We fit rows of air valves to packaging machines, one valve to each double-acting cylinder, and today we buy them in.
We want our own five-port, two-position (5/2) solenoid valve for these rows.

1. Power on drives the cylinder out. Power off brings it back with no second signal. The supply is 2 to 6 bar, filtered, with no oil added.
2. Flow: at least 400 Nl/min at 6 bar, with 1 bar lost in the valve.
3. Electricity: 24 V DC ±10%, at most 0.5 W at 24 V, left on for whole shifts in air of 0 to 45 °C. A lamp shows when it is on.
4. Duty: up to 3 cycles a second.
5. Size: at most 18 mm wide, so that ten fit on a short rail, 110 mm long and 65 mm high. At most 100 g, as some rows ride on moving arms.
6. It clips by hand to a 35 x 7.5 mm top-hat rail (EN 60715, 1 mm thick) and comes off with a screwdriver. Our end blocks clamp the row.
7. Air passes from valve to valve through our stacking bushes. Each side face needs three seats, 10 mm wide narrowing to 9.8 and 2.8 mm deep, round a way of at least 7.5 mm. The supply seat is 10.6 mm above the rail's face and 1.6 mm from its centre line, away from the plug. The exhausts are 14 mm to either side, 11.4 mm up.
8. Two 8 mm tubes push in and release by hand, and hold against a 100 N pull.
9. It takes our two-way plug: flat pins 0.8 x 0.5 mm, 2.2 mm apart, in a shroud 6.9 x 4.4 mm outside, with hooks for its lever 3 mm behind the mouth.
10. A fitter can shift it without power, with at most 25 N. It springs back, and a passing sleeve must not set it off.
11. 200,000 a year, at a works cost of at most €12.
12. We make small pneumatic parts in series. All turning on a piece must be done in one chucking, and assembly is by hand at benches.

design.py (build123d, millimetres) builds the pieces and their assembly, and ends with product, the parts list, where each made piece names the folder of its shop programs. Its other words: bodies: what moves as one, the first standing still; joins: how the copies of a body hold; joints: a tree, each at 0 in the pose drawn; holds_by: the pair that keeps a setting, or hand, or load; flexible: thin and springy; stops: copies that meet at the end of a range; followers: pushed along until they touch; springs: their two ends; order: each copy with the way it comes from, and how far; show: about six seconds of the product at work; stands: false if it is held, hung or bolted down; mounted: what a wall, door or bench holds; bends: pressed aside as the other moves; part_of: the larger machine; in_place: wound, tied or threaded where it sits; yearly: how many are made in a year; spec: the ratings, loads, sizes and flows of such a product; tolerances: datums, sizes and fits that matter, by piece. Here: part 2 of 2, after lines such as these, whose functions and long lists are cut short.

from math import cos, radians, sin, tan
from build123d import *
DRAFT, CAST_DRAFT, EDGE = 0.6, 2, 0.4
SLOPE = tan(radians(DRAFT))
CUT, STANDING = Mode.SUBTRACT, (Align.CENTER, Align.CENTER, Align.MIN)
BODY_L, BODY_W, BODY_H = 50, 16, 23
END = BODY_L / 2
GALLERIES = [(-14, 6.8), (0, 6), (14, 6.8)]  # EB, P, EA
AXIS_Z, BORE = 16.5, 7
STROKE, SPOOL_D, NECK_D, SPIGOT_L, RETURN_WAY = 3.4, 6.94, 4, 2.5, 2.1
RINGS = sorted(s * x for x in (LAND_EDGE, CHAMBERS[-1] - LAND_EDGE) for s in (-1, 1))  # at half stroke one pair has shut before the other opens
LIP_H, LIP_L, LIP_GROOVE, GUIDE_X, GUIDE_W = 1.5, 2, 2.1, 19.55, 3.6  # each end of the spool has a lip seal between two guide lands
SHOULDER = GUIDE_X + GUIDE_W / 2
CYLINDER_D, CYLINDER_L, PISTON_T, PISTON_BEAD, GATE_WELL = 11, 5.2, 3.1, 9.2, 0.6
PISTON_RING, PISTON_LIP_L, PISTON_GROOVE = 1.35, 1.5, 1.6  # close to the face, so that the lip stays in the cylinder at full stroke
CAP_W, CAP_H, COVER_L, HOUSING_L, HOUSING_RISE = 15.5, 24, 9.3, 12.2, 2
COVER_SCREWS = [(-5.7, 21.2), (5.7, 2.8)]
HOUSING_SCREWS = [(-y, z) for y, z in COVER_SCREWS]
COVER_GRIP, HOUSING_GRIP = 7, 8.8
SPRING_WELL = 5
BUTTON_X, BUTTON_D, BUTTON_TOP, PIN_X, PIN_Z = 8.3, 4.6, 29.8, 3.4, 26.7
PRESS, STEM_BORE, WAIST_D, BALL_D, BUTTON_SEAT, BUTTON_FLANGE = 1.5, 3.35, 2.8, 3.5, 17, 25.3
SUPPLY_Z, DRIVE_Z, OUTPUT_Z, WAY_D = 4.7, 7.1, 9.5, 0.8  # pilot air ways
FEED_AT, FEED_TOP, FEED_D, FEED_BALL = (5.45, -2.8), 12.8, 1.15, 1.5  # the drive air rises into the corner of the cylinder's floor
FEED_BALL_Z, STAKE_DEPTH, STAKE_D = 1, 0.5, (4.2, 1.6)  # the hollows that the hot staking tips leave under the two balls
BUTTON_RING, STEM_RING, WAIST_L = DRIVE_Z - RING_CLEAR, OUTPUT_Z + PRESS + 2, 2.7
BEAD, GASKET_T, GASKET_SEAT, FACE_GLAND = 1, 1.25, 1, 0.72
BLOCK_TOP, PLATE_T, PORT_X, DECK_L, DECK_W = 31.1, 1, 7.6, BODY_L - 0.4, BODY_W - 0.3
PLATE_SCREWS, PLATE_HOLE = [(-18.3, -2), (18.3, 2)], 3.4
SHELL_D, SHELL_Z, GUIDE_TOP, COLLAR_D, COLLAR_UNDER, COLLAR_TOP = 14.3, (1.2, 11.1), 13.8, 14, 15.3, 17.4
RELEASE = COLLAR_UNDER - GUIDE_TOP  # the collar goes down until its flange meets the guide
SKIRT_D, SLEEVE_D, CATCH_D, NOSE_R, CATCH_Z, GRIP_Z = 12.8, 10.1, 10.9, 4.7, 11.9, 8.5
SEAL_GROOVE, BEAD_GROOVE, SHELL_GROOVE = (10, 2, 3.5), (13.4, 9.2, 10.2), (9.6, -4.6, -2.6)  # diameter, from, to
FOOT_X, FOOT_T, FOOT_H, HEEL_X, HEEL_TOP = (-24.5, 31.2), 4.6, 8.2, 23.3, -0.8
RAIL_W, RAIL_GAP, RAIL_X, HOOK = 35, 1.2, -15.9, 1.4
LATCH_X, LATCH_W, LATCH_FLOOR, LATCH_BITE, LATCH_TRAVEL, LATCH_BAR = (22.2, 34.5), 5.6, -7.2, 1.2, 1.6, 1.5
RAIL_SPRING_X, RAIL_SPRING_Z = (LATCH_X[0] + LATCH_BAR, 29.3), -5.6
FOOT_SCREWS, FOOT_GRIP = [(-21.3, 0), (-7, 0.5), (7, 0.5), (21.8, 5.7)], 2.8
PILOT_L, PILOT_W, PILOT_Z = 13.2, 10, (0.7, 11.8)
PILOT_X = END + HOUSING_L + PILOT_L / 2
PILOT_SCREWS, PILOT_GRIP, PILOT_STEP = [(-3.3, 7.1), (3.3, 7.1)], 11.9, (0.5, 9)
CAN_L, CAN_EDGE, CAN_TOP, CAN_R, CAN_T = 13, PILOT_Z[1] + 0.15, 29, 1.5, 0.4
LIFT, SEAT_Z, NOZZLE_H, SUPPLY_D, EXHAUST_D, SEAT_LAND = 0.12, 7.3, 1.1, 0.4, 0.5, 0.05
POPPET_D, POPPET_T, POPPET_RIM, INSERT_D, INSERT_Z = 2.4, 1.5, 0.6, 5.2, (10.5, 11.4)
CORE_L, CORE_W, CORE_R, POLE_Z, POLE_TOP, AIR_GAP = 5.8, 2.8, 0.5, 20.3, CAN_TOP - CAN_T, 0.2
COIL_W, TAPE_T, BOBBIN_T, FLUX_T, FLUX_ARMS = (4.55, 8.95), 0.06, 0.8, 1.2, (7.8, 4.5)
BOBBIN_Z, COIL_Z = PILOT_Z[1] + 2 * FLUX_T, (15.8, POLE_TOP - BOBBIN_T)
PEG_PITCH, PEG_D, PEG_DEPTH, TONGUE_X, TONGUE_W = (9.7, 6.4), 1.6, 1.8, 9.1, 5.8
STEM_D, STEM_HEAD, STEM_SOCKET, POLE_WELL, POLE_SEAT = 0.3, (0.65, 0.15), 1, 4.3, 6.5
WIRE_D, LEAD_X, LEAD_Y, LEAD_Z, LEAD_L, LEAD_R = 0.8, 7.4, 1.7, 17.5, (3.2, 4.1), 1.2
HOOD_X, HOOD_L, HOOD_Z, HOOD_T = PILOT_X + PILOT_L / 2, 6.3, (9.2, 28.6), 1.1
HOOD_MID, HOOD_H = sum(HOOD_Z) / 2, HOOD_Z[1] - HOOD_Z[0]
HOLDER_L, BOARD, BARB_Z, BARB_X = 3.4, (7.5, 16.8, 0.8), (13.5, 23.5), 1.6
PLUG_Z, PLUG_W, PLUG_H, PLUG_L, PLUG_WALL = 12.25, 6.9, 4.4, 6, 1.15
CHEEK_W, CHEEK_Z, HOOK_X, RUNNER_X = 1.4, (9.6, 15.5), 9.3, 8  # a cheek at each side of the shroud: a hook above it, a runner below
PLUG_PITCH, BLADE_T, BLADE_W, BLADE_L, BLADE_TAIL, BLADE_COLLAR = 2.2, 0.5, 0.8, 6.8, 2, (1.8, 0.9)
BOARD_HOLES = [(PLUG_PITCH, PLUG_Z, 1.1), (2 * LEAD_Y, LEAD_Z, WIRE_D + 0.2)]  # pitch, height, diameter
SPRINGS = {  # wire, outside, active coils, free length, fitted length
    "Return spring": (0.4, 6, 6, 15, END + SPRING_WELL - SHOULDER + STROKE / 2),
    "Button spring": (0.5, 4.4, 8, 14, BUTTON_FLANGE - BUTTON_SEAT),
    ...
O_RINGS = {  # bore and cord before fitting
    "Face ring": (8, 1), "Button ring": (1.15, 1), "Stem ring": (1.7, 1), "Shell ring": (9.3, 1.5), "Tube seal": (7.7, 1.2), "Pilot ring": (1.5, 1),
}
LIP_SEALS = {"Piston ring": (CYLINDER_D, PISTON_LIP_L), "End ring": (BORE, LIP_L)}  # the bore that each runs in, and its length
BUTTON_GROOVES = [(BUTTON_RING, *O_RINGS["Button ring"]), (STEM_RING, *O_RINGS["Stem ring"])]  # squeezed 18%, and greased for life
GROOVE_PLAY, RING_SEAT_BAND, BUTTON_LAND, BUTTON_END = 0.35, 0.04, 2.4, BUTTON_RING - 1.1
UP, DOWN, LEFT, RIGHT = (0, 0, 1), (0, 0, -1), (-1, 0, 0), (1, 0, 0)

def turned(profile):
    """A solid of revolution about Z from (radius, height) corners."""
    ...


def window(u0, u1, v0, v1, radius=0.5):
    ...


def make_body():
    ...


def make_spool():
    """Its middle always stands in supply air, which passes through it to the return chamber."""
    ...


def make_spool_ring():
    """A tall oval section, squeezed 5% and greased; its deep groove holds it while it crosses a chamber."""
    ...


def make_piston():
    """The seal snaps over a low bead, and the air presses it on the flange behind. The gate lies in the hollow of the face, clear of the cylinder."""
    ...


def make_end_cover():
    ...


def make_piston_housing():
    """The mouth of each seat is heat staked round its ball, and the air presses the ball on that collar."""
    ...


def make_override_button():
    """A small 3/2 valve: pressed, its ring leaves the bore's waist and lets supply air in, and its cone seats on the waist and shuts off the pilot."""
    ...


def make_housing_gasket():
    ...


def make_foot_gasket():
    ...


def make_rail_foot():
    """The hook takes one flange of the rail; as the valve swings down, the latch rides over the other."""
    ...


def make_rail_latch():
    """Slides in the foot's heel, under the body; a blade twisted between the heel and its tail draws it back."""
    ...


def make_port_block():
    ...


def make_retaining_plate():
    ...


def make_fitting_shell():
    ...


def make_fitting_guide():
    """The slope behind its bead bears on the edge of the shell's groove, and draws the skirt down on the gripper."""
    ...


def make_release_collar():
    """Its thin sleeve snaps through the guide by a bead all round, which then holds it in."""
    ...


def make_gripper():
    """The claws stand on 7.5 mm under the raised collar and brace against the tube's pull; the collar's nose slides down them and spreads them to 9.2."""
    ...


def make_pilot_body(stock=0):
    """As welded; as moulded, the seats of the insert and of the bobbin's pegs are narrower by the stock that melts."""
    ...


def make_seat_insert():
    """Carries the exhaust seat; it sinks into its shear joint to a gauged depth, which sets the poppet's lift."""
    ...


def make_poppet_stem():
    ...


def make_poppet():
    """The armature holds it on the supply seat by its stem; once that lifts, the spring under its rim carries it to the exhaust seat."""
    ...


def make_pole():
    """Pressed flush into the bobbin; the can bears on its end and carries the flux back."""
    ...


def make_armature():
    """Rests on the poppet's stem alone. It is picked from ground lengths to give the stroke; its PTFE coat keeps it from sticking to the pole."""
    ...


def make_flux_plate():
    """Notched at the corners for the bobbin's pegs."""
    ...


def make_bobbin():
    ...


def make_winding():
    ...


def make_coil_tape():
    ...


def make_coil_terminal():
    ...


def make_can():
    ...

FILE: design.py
def make_board_holder():
    side, high = PILOT_W / 2 - HOOD_T - 0.05, HOOD_H / 2 - HOOD_T - 0.05
    with BuildPart() as holder:
        with BuildSketch(Plane.YZ):
            add(window(-side, side, HOOD_MID - high, HOOD_MID + high))
        extrude(amount=HOLDER_L, taper=DRAFT)
        with BuildSketch(Plane.YZ.offset(HOLDER_L)):  # room for the solder joints
            add([window(1 - side, side - 1, COIL_Z[0] + 0.8, HOOD_MID + high - 1.8), window(1 - side, side - 1, HOOD_MID - high + 1, BOBBIN_Z + 0.5)])
        extrude(amount=1.2 - HOLDER_L, taper=1, mode=CUT)
        with BuildSketch(Plane.YZ):
            with Locations((0, (BOBBIN_Z + COIL_Z[0]) / 2)):
                Rectangle(TONGUE_W, COIL_Z[0] - BOBBIN_Z)
            for y in (-LEAD_Y, LEAD_Y):
                SlotCenterPoint((y, (COIL_Z[0] + LEAD_Z) / 2), (y, LEAD_Z), WIRE_D + 0.5)
        extrude(amount=HOLDER_L, mode=CUT)
        with Locations((HOLDER_L, 0, HOOD_MID + high)):
            Box(4.4, 3, 1.6, mode=CUT)
        with BuildSketch(*[Plane.XY.offset(z) for z in BARB_Z]):
            Polygon((BARB_X, side - 0.1), (BARB_X + 1.2, side - 0.1), (BARB_X + 0.2, side + 0.4), (BARB_X, side + 0.4), align=None)
            mirror(about=Plane.XZ)
        extrude(amount=1, both=True)
    return holder.part


def make_board():
    with BuildPart() as board:
        with BuildSketch():
            Rectangle(*BOARD[:2])
            for pitch, z, d in BOARD_HOLES:
                with Locations((0, z - HOOD_MID)), GridLocations(pitch, 0, 2, 1):
                    Circle(d / 2, mode=CUT)
        extrude(amount=BOARD[2])
    return board.part


BLADE_HALF = [(BLADE_W / 2, -BLADE_TAIL), (BLADE_W / 2, 0), (BLADE_COLLAR[0] / 2, 0), (BLADE_COLLAR[0] / 2, BLADE_COLLAR[1]), (BLADE_W / 2, BLADE_COLLAR[1]),
              (BLADE_W / 2, BLADE_L - 0.5), (BLADE_W / 4, BLADE_L)]
BLADE_PLAN = BLADE_HALF + [(-x, y) for x, y in BLADE_HALF[::-1]]


def make_plug_pin():
    """A flat blade; its shoulders lie between the board and the cover, which take the plug's push and pull."""
    with BuildPart() as pin:
        with BuildSketch():
            Polygon(*BLADE_PLAN, align=None)
        extrude(amount=BLADE_T / 2, both=True)
    return pin.part


def hood_room():
    with BuildPart() as room:
        with BuildSketch(Plane.YZ):
            with Locations((0, HOOD_MID)):
                RectangleRounded(PILOT_W - 2 * HOOD_T, HOOD_H - 2 * HOOD_T, EDGE)
        extrude(amount=HOOD_L - HOOD_T, taper=DRAFT)
    return room.part


def shroud_cheeks():
    """The plug's lever lies between the two hooks, and its pawls catch behind them."""
    (low, top), tip = CHEEK_Z, HOOD_L + PLUG_L
    with BuildPart() as cheeks:
        with BuildSketch(Plane.XZ.offset(PLUG_W / 2)) as cheek:
            Polygon((RUNNER_X, low), (tip, low + 0.05), (tip, top - 0.1), (HOOK_X, top), (HOOK_X, PLUG_Z), (RUNNER_X, PLUG_Z), align=None)
            fillet(cheek.vertices(), 0.3)
        extrude(amount=-CHEEK_W)
        split(bisect_by=Plane((HOOD_L, -PLUG_W / 2, 0), z_dir=(-SLOPE, 1, 0)))
        mirror(about=Plane.XZ)
    return cheeks.part


def make_connector_cover():
    side = PILOT_W / 2
    with BuildPart() as hood:
        with BuildSketch(Plane.YZ):
            add(window(-side, side, *HOOD_Z, 1.3))
        extrude(amount=HOOD_L, taper=DRAFT)
        fillet(hood.faces().sort_by(Axis.X)[-1].edges(), 0.8)
        with BuildSketch(Plane.YZ):  # raised rim against the can
            add(window(-side - 0.1, side + 0.1, PILOT_Z[1], CAN_TOP, 1.4))
        extrude(amount=0.8)
        with BuildSketch(Plane.YZ.offset(HOOD_L)):  # shroud of the plug
            with Locations((0, PLUG_Z)):
                Rectangle(PLUG_W, PLUG_H)
        extrude(amount=PLUG_L, taper=DRAFT)
        add(shroud_cheeks())
        add(hood_room(), mode=CUT)
        with BuildSketch(Plane.YZ.offset(HOOD_L)):
            with Locations((0, PLUG_Z)):
                RectangleRounded(PLUG_W - 2 * PLUG_WALL, PLUG_H - 2 * PLUG_WALL, 0.2)
            with Locations((0, PLUG_Z - PLUG_H / 2 + PLUG_WALL)):  # key against a reversed plug
                Rectangle(0.8, 0.8, mode=CUT)
        extrude(amount=PLUG_L, taper=-DRAFT, mode=CUT)
        with BuildSketch(Plane.YZ.offset(HOOD_L)):  # ways for the blades
            with Locations((0, PLUG_Z)), GridLocations(PLUG_PITCH, 0, 2, 1):
                Circle(0.55)
        extrude(amount=-HOOD_T, taper=-5, mode=CUT)
        with Locations(*[(BARB_X + 0.6, 0, z) for z in BARB_Z]):
            Box(1.2, PILOT_W, 2.2, mode=CUT)
    return hood.part


def coil_spring(name):
    wire, d, _, _, length = SPRINGS[name]
    return turned([(d / 2 - wire, 0), (d / 2, 0), (d / 2, length), (d / 2 - wire, length)])


def make_return_spring():
    return coil_spring("Return spring")


def make_button_spring():
    return coil_spring("Button spring")


def make_poppet_spring():
    return coil_spring("Poppet spring")


def make_lift_spring():
    return coil_spring("Lift spring")


def make_rail_spring():
    return coil_spring("Rail spring")


def make_screw(d, length):
    """Cross-recessed pan head screw: ISO 7045, or thread-forming for plastics at 1.6."""
    head, high = {1.6: (3, 1.3), 2: (4, 1.6), 3: (5.6, 2.4)}[d]
    with BuildPart() as screw:
        Cylinder(head / 2, high, align=STANDING)
        fillet(screw.edges().sort_by(Axis.Z)[-1], 0.55 * high)
        Cylinder(d / 2, length, align=(Align.CENTER, Align.CENTER, Align.MAX))
        for plane in (Plane.XZ, Plane.YZ):
            with BuildSketch(plane):
                Polygon((-0.15 * d, 0.3 * high), (0.15 * d, 0.3 * high), (0.55 * d, high), (-0.55 * d, high), align=None)
            extrude(amount=0.12 * d, both=True, mode=CUT)
    return screw.part


def make_lock_washer():
    """M3, DIN 7980."""
    with BuildPart() as washer:
        add(turned([(1.55, 0), (2.8, 0), (2.8, 1), (1.55, 1)]))
        with Locations(Location((2.8, 0, 0.5), (30, 0, 0))):
            Box(2.8, 0.2, 4, mode=CUT)
    return washer.part


def make_o_ring(bore, cord):
    with BuildPart() as ring:
        Torus((bore + cord) / 2, cord / 2)
    return ring.part


def make_lip_seal(d, length):
    """Pneumatic U-cup for a bore of that diameter, free, its lips toward +Z."""
    outer, inner, heel, tip = d / 2, d / 2 - LIP_H, -length / 2, length / 2
    return turned([(inner + 0.05, heel), (outer - 0.15, heel), (outer - 0.15, -0.2), (outer + 0.2, tip - 0.15), (outer - 0.05, tip), (outer - 0.5, -0.2),
                   (inner + 0.5, -0.2), (inner + 0.15, tip), (inner - 0.15, tip - 0.15), (inner + 0.05, -0.2)])


def make_button_pin():
    """Slotted spring pin ISO 8752, 1 x 4, as driven in; it measures 1.2 when free."""
    with BuildPart() as pin:
        add(turned([(0.3, 0), (0.5, 0), (0.5, 4), (0.3, 4)]))
        with Locations((0, 0.4, 2)):
            Box(0.1, 0.4, 4, mode=CUT)
    return pin.part


def make_ball_plug(d):
    with BuildPart() as ball:
        Sphere(d / 2)
    return ball.part


def point(x=0, y=0, z=0):
    """A point of the valve, which stands on its foot."""
    return [x, y, z + FOOT_H]


def at(x=0, y=0, z=0, turn=(0, 0, 0)):
    return Location(point(x, y, z), turn)


if __name__ == "__main__":
    TO_RIGHT, TO_LEFT, UPRIGHT, OVER = (0, 90, 0), (0, -90, 0), (0, 90, 90), (180, 0, 0)
    ring = {name: make_o_ring(*size) for name, size in O_RINGS.items()}
    ports = [at(x, 0, BLOCK_TOP) for x in (PORT_X, -PORT_X)]
    pilot = at(PILOT_X)
    assembly = Compound(children=[
        at() * make_body(),  # Body-1
        at(STROKE / 2, 0, AXIS_Z, TO_LEFT) * make_spool(),  # Spool-1
        *[at(x + STROKE / 2, 0, AXIS_Z, TO_RIGHT) * make_spool_ring() for x in RINGS],  # Spool ring
        *[at(x + STROKE / 2, 0, AXIS_Z, TO_LEFT) * make_lip_seal(*LIP_SEALS["End ring"]) for x in (-GUIDE_X, GUIDE_X)],  # End ring
        at(END + CYLINDER_L, 0, AXIS_Z, TO_LEFT) * make_piston(),  # Piston-1
        at(END + CYLINDER_L - PISTON_RING, 0, AXIS_Z, TO_RIGHT) * make_lip_seal(*LIP_SEALS["Piston ring"]),  # Piston ring-1
        at(-END - SPRING_WELL, 0, AXIS_Z, TO_RIGHT) * make_return_spring(),  # Return spring-1
        at(-END) * make_end_cover(),  # End cover-1
        *[at(-END - COVER_GRIP, y, z, TO_LEFT) * make_screw(2, 10) for y, z in COVER_SCREWS],  # Cover screw
        *[at(x, 0, BODY_H + FACE_GLAND / 2) * ring["Face ring"] for x in (PORT_X, -PORT_X)],  # Face ring
        at(-END - FACE_GLAND / 2, 0, AXIS_Z, TO_RIGHT) * ring["Face ring"],  # Face ring-3
        at(END) * make_piston_housing(),  # Piston housing-1
        at(END + GASKET_SEAT - GASKET_T, turn=UPRIGHT) * make_housing_gasket(),  # Housing gasket-1
        *[at(END + HOUSING_GRIP, y, z, TO_RIGHT) * make_screw(2, 12) for y, z in HOUSING_SCREWS],  # Housing screw
        at(END + BUTTON_X, 0, BALL_D / 2) * make_ball_plug(BALL_D),  # Ball plug-1
        at(END + FEED_AT[0], FEED_AT[1], FEED_BALL_Z) * make_ball_plug(FEED_BALL),  # Feed plug-1
        at(END + BUTTON_X) * make_override_button(),  # Override button-1
        at(END + BUTTON_X, 0, BUTTON_RING) * ring["Button ring"],  # Button ring-1
        at(END + BUTTON_X, 0, STEM_RING) * ring["Stem ring"],  # Stem ring-1
        at(END + BUTTON_X, 0, BUTTON_SEAT) * make_button_spring(),  # Button spring-1
        at(END + PIN_X, 0, PIN_Z, TO_RIGHT) * make_button_pin(),  # Button pin-1
        at() * make_rail_foot(),  # Rail foot-1
        at(z=-GASKET_SEAT) * make_foot_gasket(),  # Foot gasket-1
        at() * make_rail_latch(),  # Rail latch-1
        at(RAIL_SPRING_X[0], 0, RAIL_SPRING_Z, TO_RIGHT) * make_rail_spring(),  # Rail spring-1
        *[at(x, y, -FOOT_GRIP, OVER) * make_screw(2, 8) for x, y in FOOT_SCREWS],  # Foot screw
        at(z=BODY_H) * make_port_block(),  # Port block-1
        at(z=BLOCK_TOP) * make_retaining_plate(),  # Retaining plate-1
        *[at(x, y, BLOCK_TOP + PLATE_T) * make_lock_washer() for x, y in PLATE_SCREWS],  # Lock washer
        *[at(x, y, BLOCK_TOP + PLATE_T + 1) * make_screw(3, 8) for x, y in PLATE_SCREWS],  # Plate screw
        *[port * make_fitting_shell() for port in ports],  # Fitting shell
        *[port * Pos(Z=sum(SHELL_GROOVE[1:]) / 2) * ring["Shell ring"] for port in ports],  # Shell ring
        *[port * Pos(Z=sum(SEAL_GROOVE[1:]) / 2) * ring["Tube seal"] for port in ports],  # Tube seal
        *[port * Pos(Z=GRIP_Z) * make_gripper() for port in ports],  # Gripper
        *[port * make_fitting_guide() for port in ports],  # Fitting guide
        *[port * make_release_collar() for port in ports],  # Release collar
        pilot * make_pilot_body(),  # Pilot body-1
        *[at(END + HOUSING_L + FACE_GLAND / 2, 0, z, TO_RIGHT) * ring["Pilot ring"] for z in (SUPPLY_Z, OUTPUT_Z)],  # Pilot ring
        *[at(END + HOUSING_L + PILOT_GRIP, y, z, TO_RIGHT) * make_screw(1.6, 16) for y, z in PILOT_SCREWS],  # Pilot screw
        pilot * make_seat_insert(),  # Seat insert-1
        pilot * make_poppet(),  # Poppet-1
        pilot * make_poppet_stem(),  # Poppet stem-1
        at(PILOT_X, 0, SEAT_Z - NOZZLE_H) * make_lift_spring(),  # Lift spring-1
        at(PILOT_X, 0, POLE_Z - AIR_GAP) * make_poppet_spring(),  # Poppet spring-1
        at(PILOT_X, 0, POLE_TOP, OVER) * make_pole(),  # Pole-1
        pilot * make_armature(),  # Armature-1
        pilot * make_bobbin(),  # Bobbin-1
        at(PILOT_X, 0, COIL_Z[0]) * make_winding(),  # Winding-1
        at(PILOT_X, 0, COIL_Z[0]) * make_coil_tape(),  # Coil tape-1
        *[at(PILOT_X + LEAD_X, y, LEAD_Z) * make_coil_terminal() for y in (-LEAD_Y, LEAD_Y)],  # Coil terminal
        *[at(PILOT_X, 0, PILOT_Z[1] + k * FLUX_T) * make_flux_plate() for k in (0, 1)],  # Flux plate
        pilot * make_can(),  # Can-1
        at(HOOD_X) * make_board_holder(),  # Board holder-1
        at(HOOD_X + HOLDER_L, 0, HOOD_MID, UPRIGHT) * make_board(),  # Board-1
        *[at(HOOD_X + HOLDER_L + BOARD[2], s * PLUG_PITCH / 2, PLUG_Z, (90, 0, -90)) * make_plug_pin() for s in (-1, 1)],  # Plug pin
        at(HOOD_X) * make_connector_cover(),  # Connector cover-1
    ])


def made(name, material, finish, **more):
    return {name: {"folder": name.lower().replace(" ", "_"), "material": material, "finish": finish, **more}}


def copies(name, count=2):
    return [f"{name}-{k + 1}" for k in range(count)]


def put(what, way, travel=30):
    return {"put": what if isinstance(what, list) else [what], "from": way, "travel": travel}


def fitting_steps(n):
    return {"group": f"fitting {n}", "steps": [
        {"put": [f"Fitting shell-{n}"]}, put(f"Shell ring-{n}", DOWN), *[put(f"{name}-{n}", UP) for name in ("Tube seal", "Gripper", "Fitting guide", "Release collar")]]}


PBT, POM, NBR, STAINLESS = "PBT-GF30", "acetal (POM)", "rubber NBR", "stainless steel 304"
IVORY, NICKEL = "#d2cdc2 plastic", "#8f837b nickel"
MOUTH = {name: point(x, 1 - BODY_W / 2, z) for name, (x, z) in zip(("EB", "P", "EA"), GALLERIES)}
MOUTH |= {"A": point(PORT_X, 0, BLOCK_TOP - 3), "B": point(-PORT_X, 0, BLOCK_TOP - 3)}

product = {
    "name": "5/2 solenoid pneumatic valve",
    "yearly": 200000,
    "pieces": {
        **made("Body", "aluminium A380", "#788085 cast aluminium"),
        **made("Spool", "aluminium 6061-T6", "anodised aluminium"),
        **made("Spool ring", NBR, "black rubber"),
        **made("Piston", POM, "white plastic"),
        **made("End cover", PBT, IVORY),
        **made("Piston housing", PBT, IVORY, set=True),
        **made("Housing gasket", NBR, "black rubber"),
        **made("Override button", POM, "#4a86b8 plastic"),
        **made("Rail foot", PBT, IVORY),
        **made("Rail latch", POM, IVORY),
        **made("Foot gasket", NBR, "black rubber"),
        **made("Port block", PBT, IVORY),
        **made("Retaining plate", "stainless spring steel 301", "#8f837b stainless steel"),
        **made("Fitting shell", "brass C360", NICKEL),
        **made("Gripper", "stainless spring steel 301", "stainless steel", flexible=True),
        **made("Fitting guide", POM, "#c9c6bf plastic"),
        **made("Release collar", POM, "#b4b5ab plastic"),
        **made("Pilot body", PBT, "#76756a plastic"),
        **made("Seat insert", PBT, "#76756a plastic"),
        **made("Poppet", NBR, "black rubber"),
        **made("Poppet stem", STAINLESS, "stainless steel"),
        **made("Pole", "sintered stainless steel", "steel"),  # pole and armature are of the magnetic grade 410L
        **made("Armature", "sintered stainless steel", "steel"),
        **made("Bobbin", PBT, "#ddd8ca plastic"),
        **made("Winding", "copper winding", "copper"),
        **made("Coil terminal", "brass C260", "tin"),
        **made("Flux plate", "steel DC01", "zinc steel"),
        **made("Can", "steel DC01", NICKEL, set=True),
        **made("Board holder", PBT, "#ddd8ca plastic"),
        **made("Board", "FR4", "white plastic"),
        **made("Plug pin", "brass C260", "tin"),
        **made("Connector cover", "PC", "clear"),
        **{name: made(name, STAINLESS, "stainless steel")[name] for name in SPRINGS},
        **{name: {"bought": f"ORING {bore}x{cord}", "material": NBR} for name, (bore, cord) in O_RINGS.items()},
        **{name: {"bought": f"pneumatic U-cup lip seal {d - 2 * LIP_H:g} x {d} x {length}, 10 bar", "material": NBR, "finish": "black rubber"} for name, (d, length) in LIP_SEALS.items()},
        "Coil tape": {"bought": "polyester insulating tape, 10 mm wide, 0.06 thick, 5 kV", "material": "polyester film", "finish": "yellow plastic", "flexible": True},
        "Cover screw": {"bought": "ISO7045 M2x10", "finish": "nickel"},
        "Housing screw": {"bought": "ISO7045 M2x12", "finish": "nickel"},
        "Foot screw": {"bought": "ISO7045 M2x8", "finish": "nickel"},
        "Plate screw": {"bought": "ISO7045 M3x8", "finish": "nickel"},
        "Pilot screw": {"bought": "TAPPING 1.6x16", "finish": "nickel"},
        "Lock washer": {"bought": "spring lock washer M3, DIN 7980, square section, 3.1 x 5.6 x 1", "material": "zinc steel", "finish": "nickel", "grams": 0.1},
        "Button pin": {"bought": "slotted spring pin ISO 8752 1 x 4, heavy duty, 0.7 kN", "material": "spring steel", "finish": "steel", "grams": 0.02},
        "Ball plug": {"bought": f"BALL {BALL_D}"},
        "Feed plug": {"bought": f"BALL {FEED_BALL}"},
    },
    "bodies": {
        "frame": ["Body-1"],
        "spool": ["Spool-1", *copies("Spool ring", 4), *copies("End ring"), "Piston-1", "Piston ring-1"],
        "button": ["Override button-1", "Button ring-1", "Stem ring-1"],
        "armature": ["Armature-1"],
        "poppet": ["Poppet-1", "Poppet stem-1"],
        "latch": ["Rail latch-1"],
        "collar 1": ["Release collar-1"],
        "collar 2": ["Release collar-2"],
    },
    "joins": [
        ["Piston-1", "Spool-1", "press"],  # in use the air on both ends pushes them together
        ["Button pin-1", "Piston housing-1", "press"],
        ["Ball plug-1", "Piston housing-1", "press"],
        ["Feed plug-1", "Piston housing-1", "press"],
        *[["Piston housing-1", ball, "stake"] for ball in ("Ball plug-1", "Feed plug-1")],
        ["Pole-1", "Bobbin-1", "press"],
        ["Seat insert-1", "Pilot body-1", "weld"],
        ["Bobbin-1", "Pilot body-1", "weld"],
        ["Poppet-1", "Poppet stem-1", "overmould"],
        ["Winding-1", "Bobbin-1", "glue"],  # wound on, and bonded by its varnish
        ["Coil tape-1", "Winding-1", "glue"],
        ["Can-1", "Bobbin-1", "stake"],
        ["Board holder-1", "Bobbin-1", "weld"],
        ["Connector cover-1", "Board holder-1", "snap"],
        *[join for n in (1, 2) for join in (
            [f"Fitting guide-{n}", f"Fitting shell-{n}", "snap"],
            [f"Release collar-{n}", f"Fitting guide-{n}", "snap"],
            [f"Coil terminal-{n}", "Bobbin-1", "press"],
            [f"Coil terminal-{n}", "Winding-1", "solder"],
            [f"Coil terminal-{n}", "Board-1", "solder"],
            [f"Plug pin-{n}", "Board-1", "solder"])],
    ],
    "joints": [
        {"name": "spool", "type": "slide", "on": "frame", "moves": "spool", "at": point(z=AXIS_Z), "axis": LEFT, "range": [0, STROKE],
         "holds_by": "load"},  # pilot air drives it; supply air on its far end returns it, helped by the spring
        {"name": "pilot", "type": "slide", "on": "frame", "moves": "armature", "at": point(PILOT_X, 0, BOBBIN_Z), "axis": UP, "range": [0, AIR_GAP]},
        {"name": "poppet", "type": "slide", "on": "frame", "moves": "poppet", "at": point(PILOT_X, 0, SEAT_Z), "axis": UP, "range": [0, LIFT]},
        {"name": "latch", "type": "slide", "on": "frame", "moves": "latch", "at": point(LATCH_X[0], 0, RAIL_SPRING_Z), "axis": RIGHT, "range": [0, LATCH_TRAVEL]},
        {"name": "override", "type": "slide", "on": "frame", "moves": "button", "at": point(END + BUTTON_X, 0, BUTTON_SEAT), "axis": DOWN, "range": [0, PRESS]},
        *[{"name": f"release {n}", "type": "slide", "on": "frame", "moves": f"collar {n}", "at": point(x, 0, BLOCK_TOP + GUIDE_TOP), "axis": DOWN, "range": [0, RELEASE]}
          for n, x in ((1, PORT_X), (2, -PORT_X))],
    ],
    "stops": [
        {"joint": "spool", "at": 0, "between": ["Piston-1", "Piston housing-1"]},
        {"joint": "spool", "at": STROKE, "between": ["Spool-1", "End cover-1"]},
        {"joint": "pilot", "at": 0, "between": ["Armature-1", "Poppet stem-1"]},
        {"joint": "pilot", "at": AIR_GAP, "between": ["Armature-1", "Pole-1"]},
        {"joint": "poppet", "at": 0, "between": ["Poppet-1", "Pilot body-1"]},
        {"joint": "poppet", "at": LIFT, "between": ["Poppet-1", "Seat insert-1"]},
        *[{"joint": "latch", "at": end, "between": ["Rail latch-1", "Rail foot-1"]} for end in (0, LATCH_TRAVEL)],
        {"joint": "override", "at": 0, "between": ["Override button-1", "Button pin-1"]},
        {"joint": "override", "at": PRESS, "between": ["Override button-1", "Piston housing-1"]},
        *[{"joint": f"release {n}", "at": end, "between": [f"Release collar-{n}", f"Fitting guide-{n}"]} for n in (1, 2) for end in (0, RELEASE)],
    ],
    "followers": [{"joint": "poppet", "between": ["Poppet stem-1", "Armature-1"], "toward": 1}],
    "bends": [[f"Gripper-{n}", f"Release collar-{n}"] for n in (1, 2)],
    "springs": [
        {"copy": "Return spring-1", "from": ["frame", point(-END - SPRING_WELL, 0, AXIS_Z)], "to": ["spool", point(STROKE / 2 - SHOULDER, 0, AXIS_Z)]},
        {"copy": "Button spring-1", "from": ["frame", point(END + BUTTON_X, 0, BUTTON_SEAT)], "to": ["button", point(END + BUTTON_X, 0, BUTTON_FLANGE)]},
        {"copy": "Poppet spring-1", "from": ["frame", point(PILOT_X, 0, POLE_Z + POLE_WELL)], "to": ["armature", point(PILOT_X, 0, POLE_Z - AIR_GAP)]},
        {"copy": "Lift spring-1", "from": ["frame", point(PILOT_X, 0, SEAT_Z - NOZZLE_H)], "to": ["poppet", point(PILOT_X, 0, SEAT_Z + POPPET_T - POPPET_RIM)]},
        {"copy": "Rail spring-1", "from": ["frame", point(RAIL_SPRING_X[1], 0, RAIL_SPRING_Z)], "to": ["latch", point(RAIL_SPRING_X[0], 0, RAIL_SPRING_Z)]},
    ],
    "order": [
        {"put": ["Body-1"]},
        {"group": "spool", "steps": [
            {"put": ["Spool-1"]}, put(copies("Spool ring", 4) + copies("End ring"), LEFT, 50), put("Piston-1", RIGHT), put("Piston ring-1", RIGHT)]},
        put("@spool", RIGHT, 60), put("Return spring-1", LEFT), put("Face ring-3", LEFT), put("End cover-1", LEFT), put(copies("Cover screw"), LEFT),
        {"group": "button", "steps": [{"put": ["Override button-1"]}, put("Stem ring-1", DOWN), put("Button ring-1", DOWN)]},
        {"group": "housing", "steps": [
            {"put": ["Piston housing-1"]}, put(["Ball plug-1", "Feed plug-1"], DOWN), put("Button spring-1", UP), put("@button", UP), put("Button pin-1", LEFT), put("Housing gasket-1", LEFT)]},
        put("@housing", RIGHT), put(copies("Housing screw"), RIGHT),
        {"group": "coil", "steps": [{"put": ["Bobbin-1"]}, put(copies("Coil terminal"), UP), *[{"put": [name], "in_place": "wound"} for name in ("Winding-1", "Coil tape-1")]]},
        {"group": "board", "steps": [{"put": ["Board-1"]}, put(copies("Plug pin"), RIGHT)]},
        {"group": "poppet", "steps": [{"put": ["Poppet stem-1"]}, put("Poppet-1", DOWN)]},
        {"group": "pilot", "steps": [
            {"put": ["Pilot body-1"]}, *[put(name, UP) for name in ("Lift spring-1", "@poppet", "Seat insert-1", "Flux plate-1", "Flux plate-2", "Armature-1")],
            put("@coil", UP), put("Poppet spring-1", UP), put("Pole-1", UP), put("Can-1", UP), put("Board holder-1", RIGHT), put("@board", RIGHT),
            put("Connector cover-1", RIGHT), put(copies("Pilot ring"), LEFT)]},
        put("@pilot", RIGHT), put(copies("Pilot screw"), RIGHT),
        put(copies("Face ring"), UP), put("Port block-1", UP),
        fitting_steps(1), fitting_steps(2),
        {"group": "outputs", "steps": [{"put": ["Retaining plate-1"]}, put("@fitting 1", (0, -1, 0)), put("@fitting 2", (0, 1, 0))]},
        put("@outputs", UP), put(copies("Lock washer"), UP), put(copies("Plate screw"), UP),
        {"group": "foot", "steps": [
            {"put": ["Rail foot-1"]}, {"put": ["Rail latch-1"], "path": [[0.2, 0, 1.1], [4.4, 0, 0], [0, 0, 12]]}, put("Rail spring-1", UP), put("Foot gasket-1", UP)]},
        put("@foot", DOWN), put(copies("Foot screw", len(FOOT_SCREWS)), DOWN),
    ],
    "show": [
        {"light": True, "seconds": 0.4}, {"move": {"pilot": AIR_GAP}, "seconds": 0.3}, {"move": {"spool": STROKE}, "seconds": 0.8},
        {"light": False, "seconds": 0.3}, {"move": {"pilot": 0}, "seconds": 0.3}, {"move": {"spool": 0}, "seconds": 0.8},
        {"move": {"override": PRESS}, "seconds": 0.6}, {"move": {"spool": STROKE}, "seconds": 0.6}, {"move": {"override": 0, "spool": 0}, "seconds": 0.8},
        {"move": {"release 1": RELEASE, "release 2": RELEASE}, "seconds": 0.6}, {"move": {"release 1": 0, "release 2": 0}, "seconds": 0.5},
        {"move": {"latch": LATCH_TRAVEL}, "seconds": 0.4}, {"move": {"latch": 0}, "seconds": 0.2},
    ],
    "tolerances": {  # the seats of the button's rings: tighter, it sticks; wider, it leaks
        "Piston housing": {"features": [{"at": [BUTTON_X, d / 2, z], "size": [-RING_SEAT_BAND, RING_SEAT_BAND]} for d, z in ((WAIST_D, BUTTON_RING), (STEM_BORE, STEM_RING))]},
        "Override button": {"features": [{"at": [0, bore / 2, z], "size": [-RING_SEAT_BAND, RING_SEAT_BAND]} for z, bore, _ in BUTTON_GROOVES]},
    },
    "stands": False,
    "mounted": ["Rail foot-1"],
    "part_of": "valve stack on a 35 mm rail",
    "spec": {
        "volts": 24, "watts": 0.4, "size": [97, 16, 57], "grams": 85,
        "mates": [*[[f"Release collar-{n}", "push-in 8", point(x, 0, BLOCK_TOP + COLLAR_TOP), UP] for n, x in ((1, PORT_X), (2, -PORT_X))],
                  ["Rail foot-1", "DIN rail clip", point(RAIL_X + RAIL_W / 2, 0, -FOOT_T), DOWN]],
        "loads": [{"in": name, "bar": 7} for name in ("Body-1", "End cover-1", "Piston housing-1", "Port block-1", "Pilot body-1")],
        "flows": [{"of": "air", "bar": 7, "in": MOUTH[a], "out": MOUTH[b], "open": {"spool": x}, "shut": {"spool": STROKE - x}}
                  for a, b, x in (("P", "B", 0), ("A", "EA", 0), ("P", "A", STROKE), ("B", "EB", STROKE))],
    },
}
